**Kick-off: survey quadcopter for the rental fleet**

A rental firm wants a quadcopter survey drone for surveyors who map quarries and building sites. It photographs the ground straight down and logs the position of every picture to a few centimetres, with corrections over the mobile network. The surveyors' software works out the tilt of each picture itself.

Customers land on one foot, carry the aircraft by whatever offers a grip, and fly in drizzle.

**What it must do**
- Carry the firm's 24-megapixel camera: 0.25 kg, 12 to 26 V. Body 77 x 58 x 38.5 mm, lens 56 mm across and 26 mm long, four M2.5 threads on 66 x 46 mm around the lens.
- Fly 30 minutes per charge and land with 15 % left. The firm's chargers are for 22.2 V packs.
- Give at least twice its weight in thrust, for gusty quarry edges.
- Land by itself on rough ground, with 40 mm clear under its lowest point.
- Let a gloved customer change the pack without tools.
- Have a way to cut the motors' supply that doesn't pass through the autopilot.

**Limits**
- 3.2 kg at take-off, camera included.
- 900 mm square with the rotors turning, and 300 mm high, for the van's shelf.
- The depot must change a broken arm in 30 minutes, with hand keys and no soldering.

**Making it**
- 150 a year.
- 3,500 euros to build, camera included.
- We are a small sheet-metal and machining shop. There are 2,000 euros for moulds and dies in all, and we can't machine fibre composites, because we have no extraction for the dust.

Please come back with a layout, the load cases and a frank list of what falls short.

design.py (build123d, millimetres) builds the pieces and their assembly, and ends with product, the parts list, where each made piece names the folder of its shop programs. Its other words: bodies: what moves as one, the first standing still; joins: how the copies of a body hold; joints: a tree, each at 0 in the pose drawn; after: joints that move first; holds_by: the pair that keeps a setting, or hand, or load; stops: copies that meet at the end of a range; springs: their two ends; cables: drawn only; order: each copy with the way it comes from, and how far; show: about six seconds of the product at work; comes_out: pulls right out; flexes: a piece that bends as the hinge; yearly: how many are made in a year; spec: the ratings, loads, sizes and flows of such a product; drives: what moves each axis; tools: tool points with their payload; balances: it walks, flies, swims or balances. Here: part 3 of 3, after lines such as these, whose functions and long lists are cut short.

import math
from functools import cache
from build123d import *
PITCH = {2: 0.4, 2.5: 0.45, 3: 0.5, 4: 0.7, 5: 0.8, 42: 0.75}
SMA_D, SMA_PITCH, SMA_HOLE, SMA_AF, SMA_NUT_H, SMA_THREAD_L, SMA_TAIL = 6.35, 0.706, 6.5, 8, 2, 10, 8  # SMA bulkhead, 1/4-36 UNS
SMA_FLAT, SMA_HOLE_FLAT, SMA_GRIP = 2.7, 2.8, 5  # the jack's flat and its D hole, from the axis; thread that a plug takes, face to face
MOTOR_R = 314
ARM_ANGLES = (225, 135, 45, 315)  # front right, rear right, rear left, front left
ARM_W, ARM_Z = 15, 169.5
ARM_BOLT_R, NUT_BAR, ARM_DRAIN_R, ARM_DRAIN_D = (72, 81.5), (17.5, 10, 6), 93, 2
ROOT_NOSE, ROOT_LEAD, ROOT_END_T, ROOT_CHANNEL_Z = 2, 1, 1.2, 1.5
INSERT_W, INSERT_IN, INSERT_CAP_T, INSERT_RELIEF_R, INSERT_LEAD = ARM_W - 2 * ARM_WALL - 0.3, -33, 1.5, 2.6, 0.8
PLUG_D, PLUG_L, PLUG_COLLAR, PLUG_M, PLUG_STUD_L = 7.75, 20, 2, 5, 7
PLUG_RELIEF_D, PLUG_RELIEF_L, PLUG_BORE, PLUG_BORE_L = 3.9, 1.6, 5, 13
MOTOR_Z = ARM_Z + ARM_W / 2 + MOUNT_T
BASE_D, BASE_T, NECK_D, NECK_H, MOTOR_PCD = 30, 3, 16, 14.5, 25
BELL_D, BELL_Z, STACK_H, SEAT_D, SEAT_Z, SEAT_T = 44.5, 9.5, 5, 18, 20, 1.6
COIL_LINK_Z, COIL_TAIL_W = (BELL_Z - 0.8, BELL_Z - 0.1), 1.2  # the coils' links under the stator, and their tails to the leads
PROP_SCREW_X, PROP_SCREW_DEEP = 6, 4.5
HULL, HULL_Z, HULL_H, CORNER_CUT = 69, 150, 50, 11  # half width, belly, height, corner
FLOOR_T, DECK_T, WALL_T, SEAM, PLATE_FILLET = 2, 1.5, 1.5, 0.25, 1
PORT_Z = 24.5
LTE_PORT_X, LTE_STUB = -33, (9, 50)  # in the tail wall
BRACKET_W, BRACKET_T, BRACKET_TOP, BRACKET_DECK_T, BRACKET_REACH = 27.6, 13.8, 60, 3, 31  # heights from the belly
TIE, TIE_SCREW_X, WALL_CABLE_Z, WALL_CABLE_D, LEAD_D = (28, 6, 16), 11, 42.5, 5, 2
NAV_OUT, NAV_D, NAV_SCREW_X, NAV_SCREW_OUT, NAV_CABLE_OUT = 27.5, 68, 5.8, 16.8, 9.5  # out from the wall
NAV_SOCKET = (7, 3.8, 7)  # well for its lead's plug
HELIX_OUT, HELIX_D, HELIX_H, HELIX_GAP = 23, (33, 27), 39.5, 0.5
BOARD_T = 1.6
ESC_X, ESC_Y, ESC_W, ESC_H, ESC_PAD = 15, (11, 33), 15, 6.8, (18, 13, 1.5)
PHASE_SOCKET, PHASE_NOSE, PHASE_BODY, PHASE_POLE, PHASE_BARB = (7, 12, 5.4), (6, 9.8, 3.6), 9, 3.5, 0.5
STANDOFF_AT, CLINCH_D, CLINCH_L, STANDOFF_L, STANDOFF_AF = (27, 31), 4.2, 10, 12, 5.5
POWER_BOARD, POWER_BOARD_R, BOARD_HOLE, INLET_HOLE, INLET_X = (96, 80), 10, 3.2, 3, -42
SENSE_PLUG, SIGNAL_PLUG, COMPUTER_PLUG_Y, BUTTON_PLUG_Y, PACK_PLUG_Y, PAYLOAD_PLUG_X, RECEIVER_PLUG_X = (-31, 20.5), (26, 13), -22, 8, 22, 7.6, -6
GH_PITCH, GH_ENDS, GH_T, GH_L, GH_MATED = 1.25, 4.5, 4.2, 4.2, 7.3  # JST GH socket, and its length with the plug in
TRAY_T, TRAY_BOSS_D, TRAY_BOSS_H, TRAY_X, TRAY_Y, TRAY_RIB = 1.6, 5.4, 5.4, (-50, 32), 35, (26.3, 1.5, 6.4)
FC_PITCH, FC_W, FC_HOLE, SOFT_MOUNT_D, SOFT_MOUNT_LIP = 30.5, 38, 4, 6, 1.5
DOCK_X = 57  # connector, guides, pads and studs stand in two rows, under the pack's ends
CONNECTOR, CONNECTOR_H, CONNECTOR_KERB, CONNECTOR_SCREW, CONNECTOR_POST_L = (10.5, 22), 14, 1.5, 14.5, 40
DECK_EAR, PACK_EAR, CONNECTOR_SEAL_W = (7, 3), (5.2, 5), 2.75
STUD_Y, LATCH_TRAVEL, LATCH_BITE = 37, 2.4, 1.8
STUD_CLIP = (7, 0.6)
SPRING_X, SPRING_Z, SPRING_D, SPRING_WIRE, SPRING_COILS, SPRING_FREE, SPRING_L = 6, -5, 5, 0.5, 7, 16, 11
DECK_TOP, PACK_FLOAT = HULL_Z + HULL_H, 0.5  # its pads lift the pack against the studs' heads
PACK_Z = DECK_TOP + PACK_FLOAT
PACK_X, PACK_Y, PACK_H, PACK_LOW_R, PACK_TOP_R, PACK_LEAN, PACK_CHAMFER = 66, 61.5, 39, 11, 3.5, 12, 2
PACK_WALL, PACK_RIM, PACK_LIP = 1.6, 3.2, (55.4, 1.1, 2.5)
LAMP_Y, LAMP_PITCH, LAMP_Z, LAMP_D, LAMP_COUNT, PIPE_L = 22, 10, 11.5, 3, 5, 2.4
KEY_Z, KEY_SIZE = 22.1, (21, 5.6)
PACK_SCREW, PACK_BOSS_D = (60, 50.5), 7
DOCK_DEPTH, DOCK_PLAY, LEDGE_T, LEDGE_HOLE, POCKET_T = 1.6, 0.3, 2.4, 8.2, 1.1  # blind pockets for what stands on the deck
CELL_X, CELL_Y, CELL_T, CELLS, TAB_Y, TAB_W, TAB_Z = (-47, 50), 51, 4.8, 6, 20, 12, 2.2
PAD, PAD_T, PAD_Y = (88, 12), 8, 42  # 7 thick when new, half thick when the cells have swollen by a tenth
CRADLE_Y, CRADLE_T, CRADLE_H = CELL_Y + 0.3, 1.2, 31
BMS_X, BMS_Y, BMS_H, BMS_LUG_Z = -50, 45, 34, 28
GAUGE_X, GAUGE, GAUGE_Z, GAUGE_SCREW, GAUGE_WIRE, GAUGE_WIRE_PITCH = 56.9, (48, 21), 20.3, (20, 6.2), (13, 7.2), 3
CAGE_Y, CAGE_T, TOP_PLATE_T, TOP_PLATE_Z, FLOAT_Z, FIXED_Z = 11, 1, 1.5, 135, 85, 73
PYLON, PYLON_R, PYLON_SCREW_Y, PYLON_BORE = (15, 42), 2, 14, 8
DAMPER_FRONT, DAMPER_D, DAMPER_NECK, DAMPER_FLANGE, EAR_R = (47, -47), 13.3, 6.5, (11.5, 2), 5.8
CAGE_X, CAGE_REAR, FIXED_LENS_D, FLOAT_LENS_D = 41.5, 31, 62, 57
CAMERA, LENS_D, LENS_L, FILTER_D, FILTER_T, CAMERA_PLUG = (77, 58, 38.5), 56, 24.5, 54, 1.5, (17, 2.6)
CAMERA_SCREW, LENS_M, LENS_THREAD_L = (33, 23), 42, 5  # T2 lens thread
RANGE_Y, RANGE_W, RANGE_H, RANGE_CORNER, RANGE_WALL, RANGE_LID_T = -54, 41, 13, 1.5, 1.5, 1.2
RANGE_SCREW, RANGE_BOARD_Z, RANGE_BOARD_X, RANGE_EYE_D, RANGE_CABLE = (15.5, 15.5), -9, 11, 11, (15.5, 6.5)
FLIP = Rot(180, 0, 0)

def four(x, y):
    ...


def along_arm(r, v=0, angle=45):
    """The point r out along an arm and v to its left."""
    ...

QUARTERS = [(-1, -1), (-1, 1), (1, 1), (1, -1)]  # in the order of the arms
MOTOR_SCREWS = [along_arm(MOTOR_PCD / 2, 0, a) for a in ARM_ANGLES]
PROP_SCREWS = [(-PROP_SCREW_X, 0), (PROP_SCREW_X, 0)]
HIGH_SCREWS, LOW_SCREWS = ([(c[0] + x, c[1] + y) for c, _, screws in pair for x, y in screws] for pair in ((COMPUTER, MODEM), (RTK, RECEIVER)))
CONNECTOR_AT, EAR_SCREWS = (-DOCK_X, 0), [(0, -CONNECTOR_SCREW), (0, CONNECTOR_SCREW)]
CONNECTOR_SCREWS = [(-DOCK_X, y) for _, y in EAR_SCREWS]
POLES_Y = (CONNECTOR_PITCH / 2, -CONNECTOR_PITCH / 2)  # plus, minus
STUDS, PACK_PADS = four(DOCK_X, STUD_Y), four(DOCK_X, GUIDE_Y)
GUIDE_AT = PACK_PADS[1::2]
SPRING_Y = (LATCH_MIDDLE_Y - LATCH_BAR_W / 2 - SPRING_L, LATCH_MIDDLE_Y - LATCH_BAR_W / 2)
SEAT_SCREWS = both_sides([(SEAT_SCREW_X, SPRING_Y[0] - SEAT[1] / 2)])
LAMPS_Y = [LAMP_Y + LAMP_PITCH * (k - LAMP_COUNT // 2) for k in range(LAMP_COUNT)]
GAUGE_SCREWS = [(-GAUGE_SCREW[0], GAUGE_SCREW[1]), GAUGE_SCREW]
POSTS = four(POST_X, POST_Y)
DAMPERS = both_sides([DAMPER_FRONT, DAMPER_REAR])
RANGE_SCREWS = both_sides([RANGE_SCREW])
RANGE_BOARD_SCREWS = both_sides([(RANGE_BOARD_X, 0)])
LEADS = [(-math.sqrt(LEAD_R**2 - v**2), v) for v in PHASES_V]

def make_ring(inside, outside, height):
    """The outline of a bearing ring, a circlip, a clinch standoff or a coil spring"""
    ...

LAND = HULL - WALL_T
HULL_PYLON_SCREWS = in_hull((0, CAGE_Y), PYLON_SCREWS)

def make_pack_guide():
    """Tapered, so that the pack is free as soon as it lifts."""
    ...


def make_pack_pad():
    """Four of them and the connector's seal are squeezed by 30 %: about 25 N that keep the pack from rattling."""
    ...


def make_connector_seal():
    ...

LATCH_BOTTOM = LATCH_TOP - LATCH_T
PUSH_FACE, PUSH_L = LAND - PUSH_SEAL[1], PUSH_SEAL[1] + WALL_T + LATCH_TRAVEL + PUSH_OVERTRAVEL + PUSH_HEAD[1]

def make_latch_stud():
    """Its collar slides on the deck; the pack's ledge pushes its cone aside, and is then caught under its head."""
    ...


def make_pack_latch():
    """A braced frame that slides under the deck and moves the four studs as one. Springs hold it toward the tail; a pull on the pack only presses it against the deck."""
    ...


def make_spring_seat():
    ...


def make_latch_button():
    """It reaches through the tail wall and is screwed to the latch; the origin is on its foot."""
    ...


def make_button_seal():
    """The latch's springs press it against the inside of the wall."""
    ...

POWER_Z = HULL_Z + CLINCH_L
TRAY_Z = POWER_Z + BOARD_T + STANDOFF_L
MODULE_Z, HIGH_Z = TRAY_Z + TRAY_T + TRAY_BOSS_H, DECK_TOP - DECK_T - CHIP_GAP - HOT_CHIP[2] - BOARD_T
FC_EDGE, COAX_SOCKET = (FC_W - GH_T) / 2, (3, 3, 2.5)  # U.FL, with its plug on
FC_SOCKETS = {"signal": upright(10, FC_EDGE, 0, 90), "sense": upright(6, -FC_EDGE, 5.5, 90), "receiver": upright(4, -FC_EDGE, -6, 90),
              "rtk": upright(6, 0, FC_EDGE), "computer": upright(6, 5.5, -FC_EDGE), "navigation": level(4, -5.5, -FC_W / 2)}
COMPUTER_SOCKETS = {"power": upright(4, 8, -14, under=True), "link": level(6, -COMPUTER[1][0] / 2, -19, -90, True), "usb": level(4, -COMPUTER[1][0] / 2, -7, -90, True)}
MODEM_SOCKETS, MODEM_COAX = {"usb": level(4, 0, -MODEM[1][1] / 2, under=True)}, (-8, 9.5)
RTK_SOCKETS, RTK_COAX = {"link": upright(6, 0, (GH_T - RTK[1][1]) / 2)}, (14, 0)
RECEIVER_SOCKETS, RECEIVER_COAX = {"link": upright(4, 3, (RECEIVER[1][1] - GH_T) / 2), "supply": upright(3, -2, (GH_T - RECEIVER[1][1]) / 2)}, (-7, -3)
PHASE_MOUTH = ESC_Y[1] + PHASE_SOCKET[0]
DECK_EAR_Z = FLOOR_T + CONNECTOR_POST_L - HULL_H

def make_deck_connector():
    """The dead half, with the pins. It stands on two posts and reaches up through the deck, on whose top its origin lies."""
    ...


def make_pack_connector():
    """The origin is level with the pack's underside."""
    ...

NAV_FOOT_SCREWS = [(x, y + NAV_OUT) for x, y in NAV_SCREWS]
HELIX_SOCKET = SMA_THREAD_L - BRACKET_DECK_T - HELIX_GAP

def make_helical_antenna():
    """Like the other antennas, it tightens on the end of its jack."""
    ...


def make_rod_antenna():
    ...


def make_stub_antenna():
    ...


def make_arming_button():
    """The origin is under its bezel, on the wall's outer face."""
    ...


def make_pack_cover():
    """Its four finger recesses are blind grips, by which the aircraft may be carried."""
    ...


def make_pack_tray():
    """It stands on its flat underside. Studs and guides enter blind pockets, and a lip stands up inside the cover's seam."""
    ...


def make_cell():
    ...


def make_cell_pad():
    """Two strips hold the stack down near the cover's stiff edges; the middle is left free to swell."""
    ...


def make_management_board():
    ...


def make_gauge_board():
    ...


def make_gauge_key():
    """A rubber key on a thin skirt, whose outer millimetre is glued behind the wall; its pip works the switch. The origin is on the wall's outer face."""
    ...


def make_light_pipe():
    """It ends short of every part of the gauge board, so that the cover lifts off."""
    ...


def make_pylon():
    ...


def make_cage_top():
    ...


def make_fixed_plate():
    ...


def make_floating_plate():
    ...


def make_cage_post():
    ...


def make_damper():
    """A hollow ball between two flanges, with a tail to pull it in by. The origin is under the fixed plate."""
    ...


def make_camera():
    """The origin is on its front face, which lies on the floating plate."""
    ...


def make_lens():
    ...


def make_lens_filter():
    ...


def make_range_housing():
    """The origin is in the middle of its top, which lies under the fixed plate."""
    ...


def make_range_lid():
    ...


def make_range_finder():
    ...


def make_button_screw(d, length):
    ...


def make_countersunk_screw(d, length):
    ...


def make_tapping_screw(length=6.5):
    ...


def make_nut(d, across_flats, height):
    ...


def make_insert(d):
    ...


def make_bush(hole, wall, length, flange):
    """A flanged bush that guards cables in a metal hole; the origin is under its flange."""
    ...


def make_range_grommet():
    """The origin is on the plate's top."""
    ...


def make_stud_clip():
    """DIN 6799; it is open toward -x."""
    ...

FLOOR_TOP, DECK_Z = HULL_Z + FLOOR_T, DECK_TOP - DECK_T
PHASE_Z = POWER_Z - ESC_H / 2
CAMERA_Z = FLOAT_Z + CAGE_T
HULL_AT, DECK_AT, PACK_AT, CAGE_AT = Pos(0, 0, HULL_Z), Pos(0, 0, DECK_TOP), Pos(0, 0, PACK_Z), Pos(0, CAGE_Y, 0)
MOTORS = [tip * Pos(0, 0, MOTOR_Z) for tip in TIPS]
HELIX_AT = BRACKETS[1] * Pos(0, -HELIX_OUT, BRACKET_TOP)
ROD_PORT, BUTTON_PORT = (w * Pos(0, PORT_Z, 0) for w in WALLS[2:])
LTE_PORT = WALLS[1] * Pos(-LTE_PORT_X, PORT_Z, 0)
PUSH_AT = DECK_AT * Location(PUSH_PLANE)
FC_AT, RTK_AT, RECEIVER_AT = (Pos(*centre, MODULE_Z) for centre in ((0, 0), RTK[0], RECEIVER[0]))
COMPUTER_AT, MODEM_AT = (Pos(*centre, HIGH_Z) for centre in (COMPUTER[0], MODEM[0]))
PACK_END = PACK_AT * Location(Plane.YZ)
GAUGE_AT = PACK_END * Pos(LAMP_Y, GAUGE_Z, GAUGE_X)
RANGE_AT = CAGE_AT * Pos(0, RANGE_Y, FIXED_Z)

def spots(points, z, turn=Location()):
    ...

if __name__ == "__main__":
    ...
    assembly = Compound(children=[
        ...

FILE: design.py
        *[p * make_nut(SMA_D, SMA_AF, SMA_NUT_H) for p in (HELIX_AT, ROD_PORT * Pos(0, 0, WALL_T), LTE_PORT * Pos(0, 0, WALL_T), BUTTON_PORT * FLIP)],  # Panel nut
        HELIX_AT * Pos(0, 0, HELIX_GAP) * make_helical_antenna(),  # Helical antenna-1
        ROD_PORT * Pos(0, 0, SMA_THREAD_L - SMA_GRIP) * make_rod_antenna(),  # Rod antenna-1
        LTE_PORT * Pos(0, 0, SMA_THREAD_L - SMA_GRIP) * make_stub_antenna(),  # LTE antenna-1
        BUTTON_PORT * Pos(0, 0, WALL_T) * make_arming_button(),  # Arming button-1
        *[p * make_nut(3, STANDOFF_AF, CONNECTOR_POST_L) for p in spots(CONNECTOR_SCREWS, FLOOR_TOP)],  # Connector post
        *[p * make_button_screw(3, 8) for p in spots(CONNECTOR_SCREWS, HULL_Z, FLIP) + spots(CONNECTOR_SCREWS, DECK_TOP + DECK_EAR_Z + DECK_EAR[1])],  # Deck connector screw
        Pos(*CONNECTOR_AT, DECK_TOP) * make_deck_connector(),  # Deck connector-1
        Pos(*CONNECTOR_AT, DECK_TOP) * make_connector_seal(),  # Connector seal-1
        *[p * make_pack_guide() for p in spots(GUIDE_AT, DECK_TOP)],  # Pack guide
        *[p * make_button_screw(3, 8) for p in spots(GUIDE_AT, DECK_Z, FLIP)],  # Guide screw
        *[p * make_pack_pad() for p in spots(PACK_PADS, DECK_TOP)],  # Pack pad
        DECK_AT * make_pack_latch(),  # Pack latch-1
        *[p * make_latch_stud() for p in spots(STUDS, DECK_TOP)],  # Latch stud
        *[p * make_stud_clip() for p in spots(STUDS, DECK_TOP + LATCH_BOTTOM - STUD_CLIP[1])],  # Stud clip
        *[DECK_AT * Pos(x, SPRING_Y[0], SPRING_Z) * Rot(-90, 0, 0) * make_ring(SPRING_D - 2 * SPRING_WIRE, SPRING_D, SPRING_L) for x in (-SPRING_X, SPRING_X)],  # Latch spring
        DECK_AT * make_spring_seat(),  # Spring seat-1
        *[p * make_insert(2) for p in spots(SEAT_SCREWS, DECK_Z)],  # Seat insert
        PUSH_AT * make_insert(2.5),  # Latch insert-1
        PUSH_AT * make_button_seal(),  # Button seal-1
        PUSH_AT * make_latch_button(),  # Latch button-1
        PUSH_AT * Pos(0, 0, PUSH_L) * make_countersunk_screw(2.5, 12),  # Button screw-1
        PACK_AT * make_pack_tray(),  # Pack tray-1
        PACK_AT * make_pack_cover(),  # Pack cover-1
        *[PACK_AT * p * make_insert(2) for p in spots(four(*PACK_SCREW), PACK_RIM, FLIP)],  # Cover insert
        *[PACK_AT * p * make_countersunk_screw(2, 8) for p in spots(four(*PACK_SCREW), 0, FLIP)],  # Pack screw
        *[PACK_AT * p * make_countersunk_screw(2, 6) for p in spots(CONNECTOR_SCREWS, DOCK_DEPTH, FLIP)],  # Pack connector screw
        PACK_AT * Pos(*CONNECTOR_AT) * make_pack_connector(),  # Pack connector-1
        *[PACK_AT * Pos(0, 0, PACK_WALL + k * CELL_T) * make_cell() for k in range(CELLS)],  # Cell
        *[PACK_AT * Pos(sum(CELL_X) / 2, y, PACK_WALL + CELLS * CELL_T) * make_cell_pad() for y in (-PAD_Y, PAD_Y)],  # Cell pad
        PACK_AT * make_management_board(),  # Battery management board-1
        GAUGE_AT * make_gauge_board(),  # Gauge board-1
        *[GAUGE_AT * p * make_tapping_screw() for p in spots(GAUGE_SCREWS, BOARD_T)],  # Gauge screw
        PACK_END * Pos(LAMP_Y, KEY_Z, PACK_X) * make_gauge_key(),  # Gauge key-1
        *[PACK_END * Pos(y, LAMP_Z, PACK_X) * make_light_pipe() for y in LAMPS_Y[:3]],  # Green light pipe
        *[PACK_END * Pos(y, LAMP_Z, PACK_X) * make_light_pipe() for y in LAMPS_Y[3:]],  # Red light pipe
        CAGE_AT * Pos(0, 0, TOP_PLATE_Z + TOP_PLATE_T) * make_pylon(),  # Pylon-1
        CAGE_AT * Pos(0, 0, FLOOR_TOP) * make_bush(PYLON_BORE, 0.5, FLOOR_TOP - TOP_PLATE_Z, 1),  # Pylon bush-1
        *[p * make_button_screw(3, 8) for p in spots(HULL_PYLON_SCREWS, FLOOR_TOP)],  # Pylon screw
        CAGE_AT * Pos(0, 0, TOP_PLATE_Z) * make_cage_top(),  # Cage top-1
        *[p * make_button_screw(3, 6) for p in spots(HULL_PYLON_SCREWS, TOP_PLATE_Z, FLIP)],  # Cage top screw
        *[CAGE_AT * p * make_cage_post() for p in spots(POSTS, FIXED_Z + CAGE_T)],  # Cage post
        *[CAGE_AT * p * make_button_screw(2.5, 6) for p in spots(POSTS, FIXED_Z, FLIP) + spots(POSTS, TOP_PLATE_Z + TOP_PLATE_T)],  # Post screw
        CAGE_AT * Pos(0, 0, FIXED_Z) * make_fixed_plate(),  # Fixed plate-1
        *[CAGE_AT * p * make_damper() for p in spots(DAMPERS, FIXED_Z)],  # Damper
        CAGE_AT * Pos(0, 0, FLOAT_Z) * make_floating_plate(),  # Floating plate-1
        CAGE_AT * Pos(0, 0, CAMERA_Z) * make_camera(),  # Camera-1
        CAGE_AT * Pos(0, 0, CAMERA_Z) * make_lens(),  # Camera lens-1
        CAGE_AT * Pos(0, 0, CAMERA_Z - LENS_L) * make_lens_filter(),  # Lens window-1
        *[CAGE_AT * p * make_button_screw(2.5, 6) for p in spots(four(*CAMERA_SCREW), FLOAT_Z, FLIP)],  # Camera screw
        RANGE_AT * Pos(*RANGE_CABLE, CAGE_T) * make_range_grommet(),  # Range grommet-1
        RANGE_AT * make_range_housing(),  # Range housing-1
        RANGE_AT * make_range_lid(),  # Range lid-1
        RANGE_AT * Pos(0, 0, RANGE_BOARD_Z) * make_range_finder(),  # Range finder-1

        *[RANGE_AT * p * make_tapping_screw() for p in spots(RANGE_BOARD_SCREWS, RANGE_BOARD_Z + BOARD_T)],  # Range finder screw
        *[RANGE_AT * p * make_insert(2.5) for p in spots(RANGE_SCREWS, -RANGE_LID_T)],  # Housing insert
        *[RANGE_AT * p * make_button_screw(2.5, 6) for p in spots(RANGE_SCREWS, CAGE_T)],  # Housing screw
    ])


# ---------------------------------------------------------------- wiring
# Rails
#   22.2 V (25.2 full), 64 A peak: cells > management board's 80 A fuse and output switch > pack and deck connectors > 12 AWG leads > power board's shunt.
#   22.2 V, 16 A each: power board > pins of four 35 A speed controllers > latching plug > three phase wires in each arm > motor.
#   22.2 V, behind a 1 A fuse of its own: camera, through the payload lead, with its trigger and feedback lines. Its plug is the only one with five ways, so no 5 V lead fits this socket.
#   5 V, 0.8 A, flight rail, from a fuse and converter of its own: control receiver (supply lead; the 5 V way of its link to the flight controller stays empty),
#     flight controller (sense lead), and from the flight controller's current-limited ports the navigation antenna (CAN) and RTK receiver.
#     Through a Schottky diode the other 5 V rail backs it up.
#   5 V, 1.1 A, from a second fuse and converter: companion computer with the LTE modem (USB), and behind a 0.35 A resettable fuse the range finder.
#   5 V, 15 mA in the pack, from the management board's fused tap, only while the key is pressed: gauge lamps.
# Signals: four throttles, trigger, feedback, range and the pack's data (cell voltages, temperature, warnings) run through the power board to the flight controller's signal lead.
# Antennas: rod > control receiver, stub > LTE modem, helical > RTK receiver, each by coax.
# The motors have no encoder, brake or fan: each controller senses its rotor by the back voltage.
# On and stop: the arming button is wired through the connector's signal pins to the pack's output switch, past the flight controller. Held down with the pack seated,
#   it pre-charges and switches on; pressed again, it cuts the drives' supply. The pack is dead while it goes on or comes off. Rotors start only on the transmitter's command,
#   whose kill switch takes the throttles away; a speed controller also stops when its throttle pulses fail.
#   A second, guarded switch on the transmitter cuts the drives' supply: the control receiver's switched output closes the arming button's line through a transistor on the power board.
#   It is set to stay off when the signal is lost, and it opens as the supply dies, so it can't switch the pack on again.
def lead(d, finish, points, body="frame", at=Location(), first=None):
    """A cable along straight runs, whose corners are rounded to three diameters; `first` is the body of its first end."""
    p = [(at * Pos(*q)).position for q in points]
    ways = [(b - a).normalized() for a, b in zip(p, p[1:])]
    through = [(p[0], ways[0])]
    for corner, before, after in zip(p[1:], ways, ways[1:]):
        reach = 3.02 * d * math.tan(math.radians(before.get_angle(after)) / 2)
        through += [(corner - before * reach, before), (corner + after * reach, after)]
    through.append((p[-1], ways[-1]))
    through = [t for t, u in zip(through, through[1:] + [None]) if u is None or (t[0] - u[0]).length > 0.5]
    return {"d": d, "finish": finish, "through": [[first if first and k == 0 else body, [round(v, 2) for v in q], [round(v, 3) for v in way]] for k, (q, way) in enumerate(through)]}


POWER_TOP = POWER_Z + BOARD_T
EDGE_PLUG_Z, TOP_PLUG_Z, ARCH_Z = POWER_TOP + GH_T / 2, POWER_TOP + GH_L, MODULE_Z + BOARD_T + GH_MATED + 3.5
BOARD_X, BOARD_Y, PORT_AT_Z, WALL_LEAD_Z = POWER_BOARD[0] / 2, POWER_BOARD[1] / 2, HULL_Z + PORT_Z, HULL_Z + WALL_CABLE_Z
CAMERA_LEAD_Z, LOOP_Z = CAMERA_Z + CAMERA[2] + CAMERA_PLUG[1] / 2, TOP_PLATE_Z - 6
PHASE_LOOP_Y, PHASE_LANE_Y, PHASE_HIGH_Z, PHASE_LOW_Z = 56, 38.5, ARM_Z + ROOT_CHANNEL_Z + 1, ARM_Z - 2


def plug_end(board, socket):
    return tuple((board * socket[1] * Pos(0, 0, GH_MATED)).position)


def coax_end(board, place, dx=0, dy=0):
    return tuple((board * Pos(place[0] + dx * COAX_SOCKET[0] / 2, place[1] + dy * COAX_SOCKET[1] / 2, BOARD_T + COAX_SOCKET[2] / 2)).position)


def flat_lead(socket, *onward):
    """It leaves the flight controller in a slack arch, which leaves the soft mounts free."""
    start = plug_end(FC_AT, FC_SOCKETS[socket])
    return lead(1, "grey plastic", [start, (*start[:2], ARCH_Z), *onward])


def down_to(end):
    return (*end[:2], ARCH_Z), end


def phase_wire(quarter, k):
    """From the plug in a slack loop over the power board, and out through the arm. The plug passes through the root block's socket."""
    (motor_x, v), x = LEADS[k], ESC_X + (k - 1) * PHASE_POLE
    way = [(x, PHASE_MOUTH + PHASE_BODY, PHASE_Z), (x, PHASE_LOOP_Y, PHASE_Z), (x, PHASE_LOOP_Y, PHASE_HIGH_Z), (x, PHASE_LANE_Y + v, PHASE_HIGH_Z),
           (PHASE_LANE_Y + v - math.sqrt(2) * v, PHASE_LANE_Y + v, PHASE_HIGH_Z), (*along_arm(ARM_DRAIN_R + 5, v), PHASE_HIGH_Z), (*along_arm(MOTOR_R + INSERT_IN - 10, v), PHASE_LOW_Z),
           (*along_arm(MOTOR_R + motor_x, v), PHASE_LOW_Z), (*along_arm(MOTOR_R + motor_x, v), MOTOR_Z + COIL_LINK_Z[0])]
    return lead(1.8, "black rubber", [(quarter[0] * x, quarter[1] * y, z) for x, y, z in way])


def up_the_pylon(side):
    x, plug, high, low = side * 1.6, side * PAYLOAD_PLUG_X, FLOOR_TOP + 5, FLOOR_TOP + 1.1
    return [(x, CAGE_Y, LOOP_Z), (x, CAGE_Y, high), (x, CAGE_Y + 20, high), (x, BOARD_Y + 2, low), (x, BOARD_Y + 14, low), (plug, BOARD_Y + 14, EDGE_PLUG_Z), (plug, BOARD_Y, EDGE_PLUG_Z)]


def gauge_wire(side):
    """Taped to the outside of the cradle, away from the cells."""
    y, z, channel, behind = LAMP_Y + GAUGE_WIRE[0] + side * GAUGE_WIRE_PITCH / 2, 13 + side, CRADLE_Y + CRADLE_T + 1.1, GAUGE_X - 3.4
    return [(BMS_X - BOARD_T, 40, z), (BMS_X - 5, 40, z), (BMS_X - 5, channel, z), (behind, channel, z), (behind, y, z), (behind, y, GAUGE_Z + GAUGE_WIRE[1]), (GAUGE_X, y, GAUGE_Z + GAUGE_WIRE[1])]


LINK, USB, SUPPLY = (plug_end(COMPUTER_AT, COMPUTER_SOCKETS[name]) for name in ("link", "usb", "power"))
NAV_PLUG, MODEM_PLUG = plug_end(FC_AT, FC_SOCKETS["navigation"]), plug_end(MODEM_AT, MODEM_SOCKETS["usb"])
RTK_JACK, MODEM_JACK, RECEIVER_JACK = coax_end(RTK_AT, RTK_COAX, dy=1), coax_end(MODEM_AT, MODEM_COAX, dy=1), coax_end(RECEIVER_AT, RECEIVER_COAX, dx=-1)
RANGE_LEAD = (RANGE_CABLE[0], CAGE_Y + RANGE_Y + RANGE_CABLE[1])
RECEIVER_SUPPLY = plug_end(RECEIVER_AT, RECEIVER_SOCKETS["supply"])
BESIDE_TRAY, BESIDE_FC, OVER_TRAY = TRAY_X[0] - 2.2, FC_W / 2 + 3.5, TRAY_Z + TRAY_T + 3
CABLES = [
    *[phase_wire(quarter, k) for quarter in QUARTERS for k in range(3)],
    *[lead(4, colour, [(-DOCK_X, y, DECK_TOP - CONNECTOR_H), (-DOCK_X, y, POWER_TOP + 2), (INLET_X, y, POWER_TOP + 2)])
      for y, colour in zip(POLES_Y, ("red rubber", "black rubber"))],  # soldered to board and connector on the bench
    lead(1.5, "grey plastic", [(BESIDE_TRAY - 1, 0, DECK_TOP - CONNECTOR_H), (BESIDE_TRAY - 1, 0, 180), (BESIDE_TRAY, PACK_PLUG_Y, 180), (-60, PACK_PLUG_Y + 12, 172),
                               (-60, PACK_PLUG_Y, EDGE_PLUG_Z), (-BOARD_X, PACK_PLUG_Y, EDGE_PLUG_Z)]),
    *[lead(4, colour, [(-DOCK_X, y, DOCK_DEPTH + CONNECTOR_H), (-DOCK_X, y, BMS_LUG_Z)], "pack", PACK_AT) for y, colour in zip(POLES_Y, ("red rubber", "black rubber"))],
    lead(1.5, "grey plastic", [(-DOCK_X, 0, DOCK_DEPTH + CONNECTOR_H), (-DOCK_X, 0, BMS_LUG_Z - 6), (BMS_X - BOARD_T, 0, BMS_LUG_Z - 6)], "pack", PACK_AT),
    *[lead(1, colour, gauge_wire(side), "pack", PACK_AT) for side, colour in ((-1, "red plastic"), (1, "black plastic"))],
    flat_lead("sense", *down_to((*SENSE_PLUG, TOP_PLUG_Z))),
    flat_lead("signal", *down_to((*SIGNAL_PLUG, TOP_PLUG_Z))),
    flat_lead("rtk", *down_to(plug_end(RTK_AT, RTK_SOCKETS["link"]))),
    flat_lead("receiver", *down_to(plug_end(RECEIVER_AT, RECEIVER_SOCKETS["link"]))),
    lead(1, "red plastic", [RECEIVER_SUPPLY, (*RECEIVER_SUPPLY[:2], ARCH_Z), (RECEIVER_PLUG_X, -59, ARCH_Z), (RECEIVER_PLUG_X, -59, EDGE_PLUG_Z),
                            (RECEIVER_PLUG_X, -BOARD_Y, EDGE_PLUG_Z)]),  # 5 V, ground and the cut-off, past the flight controller
    flat_lead("computer", (15, LINK[1], ARCH_Z), (BESIDE_FC, *LINK[1:]), LINK),
    lead(1, "grey plastic", [USB, (BESIDE_FC + 1, *USB[1:]), (BESIDE_FC + 1, -BESIDE_FC, OVER_TRAY), (MODEM_PLUG[0] + 8, -BESIDE_FC, OVER_TRAY), (MODEM_PLUG[0], -BESIDE_FC, MODEM_PLUG[2]), MODEM_PLUG]),
    lead(1.5, "red plastic", [SUPPLY, (*SUPPLY[:2], 172), (62, COMPUTER_PLUG_Y, EDGE_PLUG_Z), (BOARD_X, COMPUTER_PLUG_Y, EDGE_PLUG_Z)]),
    lead(LEAD_D, "black rubber", [(0, -HULL - NAV_CABLE_OUT, HULL_Z + BRACKET_TOP + NAV_SOCKET[2]), (0, -HULL - NAV_CABLE_OUT, WALL_LEAD_Z), (0, -54, WALL_LEAD_Z), (8, -42, NAV_PLUG[2]),
                                  (NAV_PLUG[0], -31, NAV_PLUG[2]), NAV_PLUG]),  # a plug at each end, whose shells go on at the bench after it has passed the wall
    lead(1.8, "black plastic", [(0, HULL + HELIX_OUT, HULL_Z + BRACKET_TOP - BRACKET_DECK_T - SMA_TAIL), (0, HULL + HELIX_OUT, WALL_LEAD_Z), (0, 53, WALL_LEAD_Z), (RTK_JACK[0], 53, 186), RTK_JACK]),
    lead(1.2, "black plastic", [(SMA_TAIL - LAND, 0, PORT_AT_Z), (BESIDE_TRAY, 0, PORT_AT_Z), (BESIDE_TRAY, -20, 178), (BESIDE_TRAY, -32, 186), (-32, *RECEIVER_JACK[1:]), RECEIVER_JACK]),
    lead(1.2, "black plastic", [(LTE_PORT_X, LAND - SMA_TAIL, PORT_AT_Z), (LTE_PORT_X, 52, PORT_AT_Z), (-36, 38, 184), (MODEM_JACK[0], 22, MODEM_JACK[2]), MODEM_JACK]),
    lead(1.2, "white plastic", [(HULL - 13, 0, PORT_AT_Z), (BOARD_X + 2, 0, PORT_AT_Z), (BOARD_X + 2, 20, 171), (62, 20, 167), (62, BUTTON_PLUG_Y, EDGE_PLUG_Z),
                                (BOARD_X, BUTTON_PLUG_Y, EDGE_PLUG_Z)]),  # long enough to plug in before the wall goes on
    lead(LEAD_D, "black rubber", [(-1.6, CAGE_Y + CAMERA_PLUG[0] / 2, CAMERA_LEAD_Z), (-1.6, CAGE_Y + 22, CAMERA_LEAD_Z), (-18, CAGE_Y + 22, LOOP_Z), (-18, CAGE_Y, LOOP_Z), *up_the_pylon(-1)], first="camera"),
    lead(LEAD_D, "black rubber", [(*RANGE_LEAD, FIXED_Z + RANGE_BOARD_Z + BOARD_T + 2.5), (*RANGE_LEAD, LOOP_Z), *up_the_pylon(1)]),
]


# ---------------------------------------------------------------- the product
def copies(name, count, index=0):
    """The index-th set of `count` copies of a piece."""
    return [f"{name}-{index * count + k + 1}" for k in range(count)]


def made(folder, material, finish, **more):
    return {"folder": folder, "material": material, "finish": finish, **more}


def bought(name, material, finish, grams, **more):
    return {"bought": name, "material": material, "finish": finish, "grams": grams, **more}


def threads(d, points, z0, z1, male=False):
    return [{"male": male, "d": d, "pitch": PITCH.get(d, SMA_PITCH), "from": [x, y, z0], "to": [x, y, z1]} for x, y in points]


def put(names, way=None, travel=30, **more):
    return {"put": names, **({"from": [round(v, 4) for v in way], "travel": travel} if way else {}), **more}


ALUMINIUM, STRONG_ALUMINIUM = "aluminium 6061-T6", "aluminium 7075-T6"
GREY = "#989898 anodised"
MOTOR = "brushless outrunner motor 4005, 380 KV, shaft 4, 25.2 V 16 A, sensorless (back-EMF)"
CONNECTOR_NAME = "blind-mate battery connector, 2 poles of 4.5 mm for 90 A and 4 signal pins, contacts float 0.5"
NAV_NAME = "GNSS antenna with receiver, compass and status lamps, CAN, 5 V 0.5 W"
CAMERA_NAME = "mapping camera 24 MP with 20 mm lens, 12 to 26 V 5 W"
AXIS, ABOVE, BELOW = [(0, 0)], (0, 0, 1), (0, 0, -1)
PROPELLERS = ["Propeller CCW-1", "Propeller CW-1", "Propeller CCW-2", "Propeller CW-2"]
FIXED_PARTS = [("Motor base", 1), ("Motor stator", 1), ("Motor windings", 1), ("Motor bearing outer ring", 2)]
TURNING_PARTS = [("Motor bell", 1), ("Motor magnet rotor", 1), ("Motor shaft", 1), ("Motor circlip", 1), ("Motor bearing inner ring", 2)]
CAMERA_PARTS = ["Camera-1", "Camera lens-1", "Lens window-1"]
LATCH_PARTS = ["Pack latch-1", "Latch insert-1", "Button seal-1", "Latch button-1", "Button screw-1", *copies("Latch stud", 4), *copies("Stud clip", 4)]
OUTWARD = [(0, -1, 0), (0, 1, 0), (-1, 0, 0), (1, 0, 0)]


def parts(kinds, k):
    return [c for name, count in kinds for c in copies(name, count, k)]


def along(k):
    return (*along_arm(1, 0, ARM_ANGLES[k]), 0)


def bracket_steps(k):
    return [put([f"Bracket tie-{k + 1}"], OUTWARD[1 - k]), put([f"Tie bush-{k + 1}"], OUTWARD[1 - k]), put([("Antenna bracket-1", "@tail")[k]], OUTWARD[k]), put(copies("Bracket screw", 3, k), OUTWARD[k], 40)]


def arm_steps(k):
    n, out = k + 1, along(k)
    return [
        {"group": f"drive {n}", "steps": [put(parts(FIXED_PARTS + TURNING_PARTS, k)), put([f"Motor mount-{n}"], BELOW), put(copies("Motor screw", 4, k), BELOW)]},
        {"group": f"leg {n}", "steps": [put([f"Leg-{n}"]), put([f"Leg plug-{n}"], ABOVE), put([f"Foot-{n}"], BELOW)]},
        {"group": f"root plug {n}", "steps": [put([f"Root plug-{n}"]), put([f"Nut bar-{n}"], BELOW)]},
        {"group": f"arm {n}", "steps": [put([f"Arm-{n}"]), put([f"@root plug {n}"], [-v for v in out]), put([f"Arm insert-{n}"], out, 75),
                                        put([f"Arm bush-{n}"], ABOVE), put([f"@drive {n}"], ABOVE), put(copies("Mount screw", 2, k), ABOVE, 40), put([f"@leg {n}"], BELOW)]},
        {"group": f"corner {n}", "steps": [put([f"Root block-{n}"]), put([f"Stop pin-{n}", f"Dowel-{n}"], BELOW), put([f"Dowel-{n + 4}"], ABOVE)]},
    ]


product = {
    "name": "Quadcopter survey drone",
    "yearly": 150,
    "pieces": {
        "Floor": made("floor", ALUMINIUM, GREY),
        "Deck": made("deck", ALUMINIUM, GREY),
        "End wall": made("end_wall", ALUMINIUM, GREY),
        "Tail wall": made("tail_wall", ALUMINIUM, GREY),
        "Side wall": made("side_wall", ALUMINIUM, GREY),
        "Wall seal": made("wall_seal", "foam", "#808080 foam"),
        "Root block": made("root_block", ALUMINIUM, GREY),
        "Arm": made("arm", ALUMINIUM, GREY),
        "Root plug": made("root_plug", "PA12", "black plastic"),
        "Nut bar": made("nut_bar", ALUMINIUM, "aluminium"),
        "Arm insert": made("arm_insert", ALUMINIUM, "#dcdcdc anodised", threads=threads(PLUG_M, AXIS, -INSERT_W / 2, INSERT_W / 2)),
        "Motor mount": made("motor_mount", ALUMINIUM, "#dcdcdc anodised"),
        "Leg": made("leg", STRONG_ALUMINIUM, GREY),
        "Leg plug": made("leg_plug", STRONG_ALUMINIUM, "aluminium", threads=threads(PLUG_M, AXIS, PLUG_RELIEF_L, PLUG_STUD_L, True)),
        "Foot": made("foot", "rubber EPDM", "#a0a0a0 rubber"),
        "Propeller adapter": made("propeller_adapter", ALUMINIUM, "#d0d0d0 anodised"),
        "Hub cap": made("hub_cap", ALUMINIUM, GREY),
        "Heat sink": made("heat_sink", ALUMINIUM, "#b8b8b8 anodised"),
        "Power board": made("power_board", "FR4", "green"),
        "Avionics tray": made("avionics_tray", "PA12", "black plastic"),
        "Antenna bracket": made("antenna_bracket", "PA12", "#d0d0d0 plastic"),
        "Bracket tie": made("bracket_tie", ALUMINIUM, "aluminium"),
        "Pack guide": made("pack_guide", "acetal (POM)", "black plastic"),
        "Pack pad": made("pack_pad", "foam", "black foam"),
        "Connector seal": made("connector_seal", "foam", "black foam"),
        "Pack tray": made("pack_tray", "PA12", "#b0b0b0 plastic"),
        "Pack cover": made("pack_cover", "PA12", "#b0b0b0 plastic"),
        "Pack latch": made("pack_latch", "PA12", "#8c8c8c plastic"),
        "Latch stud": made("latch_stud", "stainless steel 303", "stainless steel"),
        "Spring seat": made("spring_seat", "PA12", "black plastic"),
        "Latch button": made("latch_button", "PA12", "#707070 plastic"),
        "Button seal": made("button_seal", "foam", "black foam"),
        "Latch spring": made("latch_spring", "stainless steel 304", "stainless steel"),
        "Cell pad": made("cell_pad", "foam", "black foam"),
        "Gauge board": made("gauge_board", "FR4", "green"),
        "Gauge key": made("gauge_key", "rubber EPDM", "#d0dcd0 rubber"),
        "Pylon": made("pylon", ALUMINIUM, "#505050 anodised"),
        "Cage top": made("cage_top", STRONG_ALUMINIUM, "#707070 anodised"),
        "Cage post": made("cage_post", ALUMINIUM, "#b0aca4 anodised"),
        "Fixed plate": made("fixed_plate", STRONG_ALUMINIUM, "#808080 anodised"),
        "Floating plate": made("floating_plate", STRONG_ALUMINIUM, "#808080 anodised"),
        "Range housing": made("range_housing", "PA12", "#828282 plastic"),
        "Range lid": made("range_lid", "PA12", "#707070 plastic"),
        "Motor base": bought(MOTOR, "aluminium 7075", "#444444 anodised", 9.5, threads=threads(3, MOTOR_SCREWS, 0, BASE_T)),
        "Motor stator": bought(MOTOR, "silicon steel", "#9a9a9a steel", 20),
        "Motor windings": bought(MOTOR, "copper", "#a09088 varnish", 14),
        "Motor bearing outer ring": bought(MOTOR, "bearing steel", "steel", 0.7),
        "Motor bearing inner ring": bought(MOTOR, "bearing steel", "steel", 0.3),
        "Motor shaft": bought(MOTOR, "stainless steel", "steel", 2.4),
        "Motor circlip": bought(MOTOR, "spring steel", "blackened steel", 0.1),
        "Motor bell": bought(MOTOR, "aluminium 7075", "#5c5c5c anodised", 3.6, threads=threads(3, PROP_SCREWS, SEAT_Z, SEAT_Z - PROP_SCREW_DEEP)),
        "Motor magnet rotor": bought(MOTOR, "neodymium on steel", "#5c5c5c paint", 5.6),
        **{f"Propeller {hand}": bought(f"carbon propeller 16 x 6 inch, {hand}, balanced, bore 4, two M3 holes 12 apart", "carbon fibre laminate", "#8a8a8a plastic", 22) for hand in ("CCW", "CW")},
        "Speed controller": bought("brushless speed controller 35 A, 25.2 V, with solder pins and motor socket", "circuit board in a sleeve", "black plastic", 9),
        "Phase plug": bought("keyed latching plug, 3 poles of 2 mm at 3.5, 30 A", "nylon", "yellow plastic", 1.5),
        "Controller pad": bought("soft thermal pad 18 x 13 x 1.5, 3 W/mK", "silicone", "#7f9cc0 rubber", 1),
        "Chip pad": bought("soft thermal pad 14 x 14 x 6, 3 W/mK", "silicone", "#7f9cc0 rubber", 3.4),
        "Flight controller": bought("flight controller module, two inertial units and barometer, 5 V 2 W", "circuit board", "black plastic", 12),
        "Companion computer": bought("companion computer module 65 x 30, 5 V 3 W", "circuit board", "green plastic", 12),
        "RTK receiver": bought("multi-band RTK receiver module, 5 V 1 W", "circuit board", "blue plastic", 10),
        "LTE modem": bought("LTE modem module, USB, 5 V 2 W", "circuit board", "green plastic", 6),
        "Control receiver": bought("control receiver module 2.4 GHz with U.FL socket and a switched output with a fail-safe setting, 5 V 0.3 W", "circuit board", "green plastic", 2),
        "Soft mount": bought("vibration grommet for a 4 mm hole in a 1.6 mm board", "silicone", "blue rubber", 0.1),
        "Navigation antenna": bought(NAV_NAME, "ASA", "#969696 plastic", 44, threads=threads(2.5, NAV_FOOT_SCREWS, 0, 6)),
        "Navigation lamp": bought(NAV_NAME, "PC", "#3c3cd2 plastic", 1),
        "Helical antenna": bought("multi-band helical GNSS antenna, SMA", "ASA", "#969696 plastic", 19, threads=threads(SMA_D, AXIS, SMA_NUT_H, HELIX_SOCKET)),
        "Rod antenna": bought("rod antenna 2.4 GHz, 140 mm, SMA", "TPE", "#5e5e5e plastic", 12, threads=threads(SMA_D, AXIS, 0, SMA_GRIP)),
        "LTE antenna": bought("LTE stub antenna 50 mm, SMA", "TPE", "#5e5e5e plastic", 5, threads=threads(SMA_D, AXIS, 0, SMA_GRIP)),
        "Antenna jack": bought("SMA bulkhead jack", "brass", "nickel", 3, threads=threads(SMA_D, AXIS, 0, SMA_THREAD_L, True)),
        "Panel nut": bought("panel nut 1/4-36", "brass", "nickel", 0.4, threads=threads(SMA_D, AXIS, 0, SMA_NUT_H)),
        "Arming button": bought("sealed miniature push button 1/4-36, 24 V 0.1 A", "nylon", "black plastic", 2, threads=threads(SMA_D, AXIS, 0, -7, True)),
        "Deck connector": bought(CONNECTOR_NAME + ", plug", "nylon", "black plastic", 11),
        "Pack connector": bought(CONNECTOR_NAME + ", socket", "nylon", "black plastic", 9, threads=threads(2, EAR_SCREWS, PACK_RIM, PACK_RIM + PACK_EAR[1])),
        "Cell": bought("lithium pouch cell 3.7 V 7.8 Ah, 5 C lasting, 10 C peak", "lithium-ion", "silver", 119),
        "Battery management board": bought("6S management and protection board 80 A, with 80 A fuse, output switch, pre-charge, button and presence inputs, data line, balancing, thermistor and a tap fused at 0.25 A",
                                           "circuit board", "green plastic", 20),
        "Green light pipe": bought("flanged light pipe 3 x 4, green", "PC", "#8fbf8f plastic", 0.1),
        "Red light pipe": bought("flanged light pipe 3 x 4, red", "PC", "#c81e1e plastic", 0.1),
        "Arm bush": bought("flanged cable bush (grommet) for an 8 mm hole in a 2 mm wall", "nylon", "black plastic", 0.1),
        "Pylon bush": bought("flanged cable bush (grommet) for an 8 mm hole, cut to 17 long", "nylon", "black plastic", 0.3),
        "Tie bush": bought("sealing sleeve grommet for a 5 mm hole and a 2 mm cable, cut to 7.5 long", "silicone", "black rubber", 0.2),
        "Range grommet": bought("rubber grommet for a 4 mm hole, 4 x 2.5, 1 mm panel", "rubber", "black rubber", 0.1, flexible=True),
        "Damper": bought("vibration damper ball 13 x 13 with pull tail", "silicone", "#585858 rubber", 1.4),
        "Camera": bought(CAMERA_NAME, "magnesium", "#646464 paint", 170, threads=threads(2.5, four(*CAMERA_SCREW), 0, 6) + threads(LENS_M, AXIS, 0, LENS_THREAD_L + 2)),
        "Camera lens": bought(CAMERA_NAME, "aluminium and glass", "#8c8c8c paint", 69, threads=threads(LENS_M, AXIS, 0, LENS_THREAD_L, True)),
        "Lens window": bought(CAMERA_NAME, "glass", "#d8d8ec glass", 8),
        "Range finder": bought("laser range finder module 12 m, UART, 5 V 0.4 W", "circuit board", "black plastic", 6),
        "Connector post": bought("hexagon standoff M3 x 40, female-female, 5.5 across flats, aluminium", "aluminium", "aluminium", 2.3, threads=threads(3, AXIS, 0, CONNECTOR_POST_L)),
        "Upper standoff": bought("male-female hexagon standoff M3 x 12 + 6, 5.5 across flats, aluminium", "aluminium", "aluminium", 0.9,
                                 threads=threads(3, AXIS, STANDOFF_L, STANDOFF_L - 6) + threads(3, AXIS, 0, -6, True)),
        # Every machine screw in metal, and the legs' studs, get medium thread lock, which is no join here
        **{name: {"bought": size, "finish": "black stainless steel"} for size, names in {
            "ISO10642 M2x6": ["Wall screw", "Pack connector screw"],
            "ISO10642 M2x8": ["Pack screw"],
            "TAPPING 2.2x9.5": ["Soft mount screw"],
            "ISO7380 M3x5": ["Motor screw", "Sink screw"],
            "ISO7380 M3x6": ["Tray screw", "Cage top screw"],
            "ISO7380 M3x8": ["Pylon screw", "Guide screw", "Deck connector screw"],
            "ISO4762 M3x16": ["Bracket screw"]}.items() for name in names},
        **{name: {"bought": size, "finish": "stainless steel"} for size, names in {
            "ISO10642 M2x6": ["Deck screw"],
            "ISO10642 M2.5x12": ["Button screw"],
            "ISO10642 M3x12": ["Hub screw"],
            "ISO7380 M2.5x8": ["Antenna screw"],
            "ISO7380 M2.5x6": ["Post screw", "Camera screw", "Housing screw"],
            "ISO7380 M3x10": ["Mount screw"],
            "ISO7380 M4x20": ["Arm bolt"],
            "TAPPING 2.2x6.5": ["Module screw", "Gauge screw", "Range finder screw"],
            "ISO2338 3x6": ["Dowel"],
            "ISO2338 3x16": ["Stop pin"],
            "DIN6799 3.2": ["Stud clip"],
            "STANDOFF M3x10": ["Lower standoff"]}.items() for name in names},
        "Cover insert": {"bought": "INSERT M2x4"},
        "Seat insert": {"bought": "INSERT M2x4"},
        "Housing insert": {"bought": "INSERT M2.5x4"},
        "Latch insert": {"bought": "INSERT M2.5x4"},
    },
    "bodies": {
        "frame": ["Floor-1"],
        **{f"rotor {k + 1}": parts(TURNING_PARTS + [("Propeller adapter", 1), ("Hub cap", 1), ("Hub screw", 2)], k) + [PROPELLERS[k]] for k in range(4)},
        "camera": ["Floating plate-1", *CAMERA_PARTS, *copies("Camera screw", 4)],
        "pack": ["Pack tray-1", "Pack cover-1", "Pack connector-1", "Battery management board-1", "Gauge board-1", "Gauge key-1",
                 *parts([("Cover insert", 4), ("Pack screw", 4), ("Pack connector screw", 2), ("Cell", CELLS), ("Cell pad", 2), ("Gauge screw", 2), ("Green light pipe", 3), ("Red light pipe", 2)], 0)],
        "latch": LATCH_PARTS,
    },
    "joins": [
        *[[f"{a}-{n}", f"{b}-{n}", how] for n in range(1, 5) for a, b, how in (
            ("Arm insert", "Arm", "glue"), ("Root plug", "Arm", "glue"), ("Nut bar", "Root plug", "glue"), ("Leg plug", "Leg", "glue"), ("Foot", "Leg", "glue"),
            ("Stop pin", "Root block", "press"), ("Phase plug", "Speed controller", "snap"), ("Stud clip", "Latch stud", "snap"))],
        *[[c, f"Root block-{k % 4 + 1}", "press"] for k, c in enumerate(copies("Dowel", 8))],
        *[[c, "Floor-1", "press"] for c in copies("Lower standoff", 4)],
        *[[c, "Power board-1", "solder"] for c in copies("Speed controller", 4)],
        # Foam and thermal pads are self-adhesive on one side
        *[[c, "Floor-1", "glue"] for c in copies("Wall seal", 4) + copies("Controller pad", 4)],
        *[[c, "Deck-1", "glue"] for c in copies("Wall seal", 4, 1) + copies("Pack pad", 4) + ["Connector seal-1"]],
        ["Chip pad-1", "Companion computer-1", "glue"],
        ["Chip pad-2", "LTE modem-1", "glue"],
        ["Button seal-1", "Pack latch-1", "glue"],
        ["Range grommet-1", "Fixed plate-1", "snap"],
        *[[c, "Flight controller-1", "snap"] for c in copies("Soft mount", 4)],
        *[[c, "Fixed plate-1", "snap"] for c in copies("Damper", 4)],
        ["Damper-1", "Floating plate-1", "snap"],  # all four dampers are buttoned into the floating plate like this one
        *[[c, piece, "press"] for name, count, piece in (("Cover insert", 4, "Pack cover-1"), ("Housing insert", 2, "Range housing-1"), ("Seat insert", 2, "Spring seat-1"), ("Latch insert", 1, "Pack latch-1"))
          for c in copies(name, count)],  # knurled, and melted in with a hot tip
        *[[c, "Pack cover-1", "glue"] for c in copies("Green light pipe", 3) + copies("Red light pipe", 2)],
        ["Pylon bush-1", "Pylon-1", "glue"],
        *[[f"Tie bush-{n}", f"Bracket tie-{n}", "glue"] for n in (1, 2)],
        *[[c, "Battery management board-1", "solder"] for c in copies("Cell", CELLS)],
        *[[c, "Pack cover-1", "glue"] for c in copies("Cell pad", 2)],
        ["Gauge key-1", "Pack cover-1", "glue"],
        ["Lens window-1", "Camera lens-1", "glue"],
    ],
    "joints": [
        *[{"name": f"rotor {k + 1}", "type": "hinge", "on": "frame", "moves": f"rotor {k + 1}", "at": list(m.position), "axis": [0, 0, (-1) ** k]} for k, m in enumerate(MOTORS)],
        # The camera floats about 3 mm every way on its four dampers
        {"name": "suspension", "type": "hinge", "on": "frame", "moves": "camera", "at": [DAMPER_FRONT[0], CAGE_Y + DAMPER_FRONT[1], (FIXED_Z + CAMERA_Z) / 2], "axis": [1, 0, 0],
         "range": [-2, 2], "flexes": "Damper-1", "holds_by": ["Damper-2", "Floating plate-1"]},
        # The hand holds the pack only while it is lifted; seated, it is caught between its pads and the four studs' heads
        {"name": "pack lift", "type": "slide", "on": "frame", "moves": "pack", "at": [0, 0, PACK_Z], "axis": [0, 0, 1], "range": [0, 60], "comes_out": True, "holds_by": "hand", "after": {"latch": LATCH_TRAVEL}},
        {"name": "latch", "type": "slide", "on": "frame", "moves": "latch", "at": [0, 0, DECK_Z], "axis": [0, -1, 0], "range": [0, LATCH_TRAVEL]},
    ],
    "stops": [{"joint": "pack lift", "at": 0, "between": ["Pack tray-1", "Pack pad-1"]}, *[{"joint": "latch", "at": at, "between": ["Latch stud-1", "Deck-1"]} for at in (0, LATCH_TRAVEL)]],
    "springs": [{"copy": f"Latch spring-{k + 1}", "from": ["frame", [x, SPRING_Y[0], DECK_TOP + SPRING_Z]], "to": ["latch", [x, SPRING_Y[1], DECK_TOP + SPRING_Z]]} for k, x in enumerate((-SPRING_X, SPRING_X))],
    "drives": [{"joint": f"rotor {n}", "by": [f"Motor stator-{n}", f"Motor magnet rotor-{n}"], "rated": 0.2, "peak": 0.4, "speed": 39000} for n in range(1, 5)],
    "tools": [{"on": "Floating plate-1", "at": [0, CAGE_Y + FLOAT_LENS_D / 2 + 2, CAMERA_Z], "payload_kg": 0.25}],
    "balances": True,
    "cables": CABLES,
    "order": [
        *[step for k in range(4) for step in arm_steps(k)],
        {"group": "range finder", "steps": [put(["Range housing-1"]), put(copies("Housing insert", 2), ABOVE), put(["Range finder-1"], ABOVE), put(copies("Range finder screw", 2), ABOVE), put(["Range lid-1"], ABOVE)]},
        {"group": "camera", "steps": [put(CAMERA_PARTS), put(["Floating plate-1"], BELOW, 40), put(copies("Camera screw", 4), BELOW, 40)]},
        {"group": "cage top", "steps": [put(["Pylon-1"]), put(["Cage top-1"], BELOW), put(copies("Cage top screw", 2), BELOW)]},
        {"group": "cage", "steps": [put(["Fixed plate-1"]), put(copies("Cage post", 4), ABOVE), put(copies("Post screw", 4), BELOW), put(["Range grommet-1"], ABOVE, 70), put(["@range finder"], BELOW), put(copies("Housing screw", 2), ABOVE, 70),
                                    put(copies("Damper", 4), ABOVE, 70), put(["@camera"], ABOVE, 90), put(["@cage top"], ABOVE), put(copies("Post screw", 4, 1), ABOVE)]},
        {"group": "flight controller", "steps": [put(["Flight controller-1"]), put(copies("Soft mount", 4), ABOVE)]},
        {"group": "avionics", "steps": [put(["Avionics tray-1"]), put(["@flight controller"], ABOVE), put(copies("Soft mount screw", 4), ABOVE),
                                        put(["Companion computer-1", "RTK receiver-1", "LTE modem-1", "Control receiver-1"], ABOVE), put(copies("Module screw", len(LOW_SCREWS + HIGH_SCREWS)), ABOVE),
                                        put(copies("Chip pad", 2), ABOVE)]},
        {"group": "power", "steps": [put(["Power board-1"]), put(copies("Speed controller", 4), BELOW)]},
        {"group": "latch", "steps": [put(["Pack latch-1"]), put(["Latch insert-1"], OUTWARD[1]), put(["Button seal-1"], OUTWARD[1]), put(copies("Latch spring", 2), path=[[0, -4, 0], [0, 0, -20]])]},
        {"group": "spring seat", "steps": [put(["Spring seat-1"]), put(copies("Seat insert", 2), ABOVE)]},
        {"group": "deck", "steps": [put(["Deck-1"]), put(copies("Pack guide", 2), ABOVE), put(copies("Guide screw", 2), BELOW), put(["@latch"], BELOW), put(copies("Latch stud", 4), ABOVE),
                                    put(copies("Stud clip", 4), OUTWARD[3], 12), put(["@spring seat"], path=[[0, -4, 0], [0, 0, -20]]), put(copies("Deck screw", 2, 6), ABOVE),
                                    put(copies("Wall seal", 4, 1), BELOW), put(copies("Pack pad", 4) + ["Connector seal-1"], ABOVE)]},
        {"group": "tail", "steps": [put(["Antenna bracket-2"]), put(["Antenna jack-1"], BELOW), put(["Panel nut-1"], ABOVE), put(["Helical antenna-1"], ABOVE)]},
        {"group": "front wall", "steps": [put(["End wall-1"]), *bracket_steps(0)]},
        {"group": "tail wall", "steps": [put(["Tail wall-1"]), *bracket_steps(1), put(["Antenna jack-3"], OUTWARD[0]), put(["Panel nut-3"], OUTWARD[1]), put(["LTE antenna-1"], OUTWARD[1])]},
        {"group": "right wall", "steps": [put(["Side wall-1"]), put(["Antenna jack-2"], OUTWARD[3]), put(["Panel nut-2"], OUTWARD[2]), put(["Rod antenna-1"], OUTWARD[2])]},
        {"group": "left wall", "steps": [put(["Side wall-2"]), put(["Arming button-1"], OUTWARD[3]), put(["Panel nut-4"], OUTWARD[2])]},
        {"group": "cover", "steps": [put(["Pack cover-1"]), put(copies("Cover insert", 4), BELOW), put(copies("Cell pad", 2), BELOW, 45), put(["Gauge key-1"], path=[[-6, 0, 0], [0, 0, -40]]),
                                     put(copies("Green light pipe", 3) + copies("Red light pipe", 2), OUTWARD[3])]},
        {"group": "cells", "steps": [put(["Battery management board-1"]), *[put([c], ABOVE, 45) for c in copies("Cell", CELLS)]]},
        {"group": "pack", "steps": [put(["Pack tray-1"]), put(["Pack connector-1"], ABOVE, 45), put(copies("Pack connector screw", 2), BELOW), put(["@cells"], ABOVE, 45),
                                    put(["Gauge board-1"], OUTWARD[3]), put(copies("Gauge screw", 2), OUTWARD[3]), put(["@cover"], ABOVE, 50), put(copies("Pack screw", 4), BELOW)]},
        put(["Floor-1"]), put(copies("Lower standoff", 4), BELOW), put(copies("Wall seal", 4) + copies("Controller pad", 4), ABOVE),
        put(copies("Connector post", 2), ABOVE), put(copies("Deck connector screw", 2), BELOW),
        put(["Heat sink-1"], BELOW), put(copies("Sink screw", 2), ABOVE), put(["@cage"], BELOW), put(copies("Pylon screw", 2), ABOVE), put(["Pylon bush-1"], ABOVE),
        put(["@power"], ABOVE, 50), put(copies("Upper standoff", 4), ABOVE, 50), put(["Deck connector-1"], ABOVE), put(copies("Deck connector screw", 2, 1), ABOVE),
        *[step for k in range(4) for step in (put([f"@corner {k + 1}"], ABOVE, 60), put([f"@arm {k + 1}"], along(k), 40), put(copies("Arm bolt", 2, k), BELOW),
                                              put([f"Phase plug-{k + 1}"], (0, QUARTERS[k][1], 0), 40))],
        put(["@avionics"], ABOVE), put(copies("Tray screw", 4), ABOVE),
        *[step for k, name in enumerate(("@front wall", "@tail wall", "@right wall", "@left wall")) for step in (put([name], OUTWARD[k]), put(copies("Wall screw", 4, k), OUTWARD[k], 15))],
        put(["@deck"], ABOVE, 60), put(copies("Deck screw", 12), ABOVE), put(["Latch button-1"], OUTWARD[1]), put(["Button screw-1"], OUTWARD[1]),
        put(["Navigation antenna-1", *copies("Navigation lamp", 2)], ABOVE), put(copies("Antenna screw", 2), BELOW),
        put(["@pack"], ABOVE, 60, aside={c: [0, -LATCH_TRAVEL, 0] for c in LATCH_PARTS}),
        put(copies("Propeller adapter", 4), ABOVE), put(PROPELLERS, ABOVE), put(copies("Hub cap", 4), ABOVE), put(copies("Hub screw", 8), ABOVE),
    ],
    "show": [{"move": {"latch": LATCH_TRAVEL}, "seconds": 0.3}, {"move": {"pack lift": 50}, "seconds": 0.6}, {"move": {"pack lift": 0}, "seconds": 0.6}, {"move": {"latch": 0}, "seconds": 0.3},
             {"move": {f"rotor {n}": 360 for n in range(1, 5)}, "seconds": 1},
             {"move": {**{f"rotor {n}": 1800 for n in range(1, 5)}, "suspension": -2}, "seconds": 1.6, "steady": True},
             {"move": {**{f"rotor {n}": 3240 for n in range(1, 5)}, "suspension": 0}, "seconds": 1.6, "steady": True}],
    # each mount's load is the full thrust of 18 N with a gust on top.
    "spec": {"grams": 2490, "volts": 22.2, "watts": 285, "run_hours": 0.5, "rpm": 3700, "use": "outdoor",
             "loads": [{"on": f"Motor mount-{k + 1}", "newtons": 22, "way": [0, 0, 1], "at": list(m.position)} for k, m in enumerate(MOTORS)]},
}
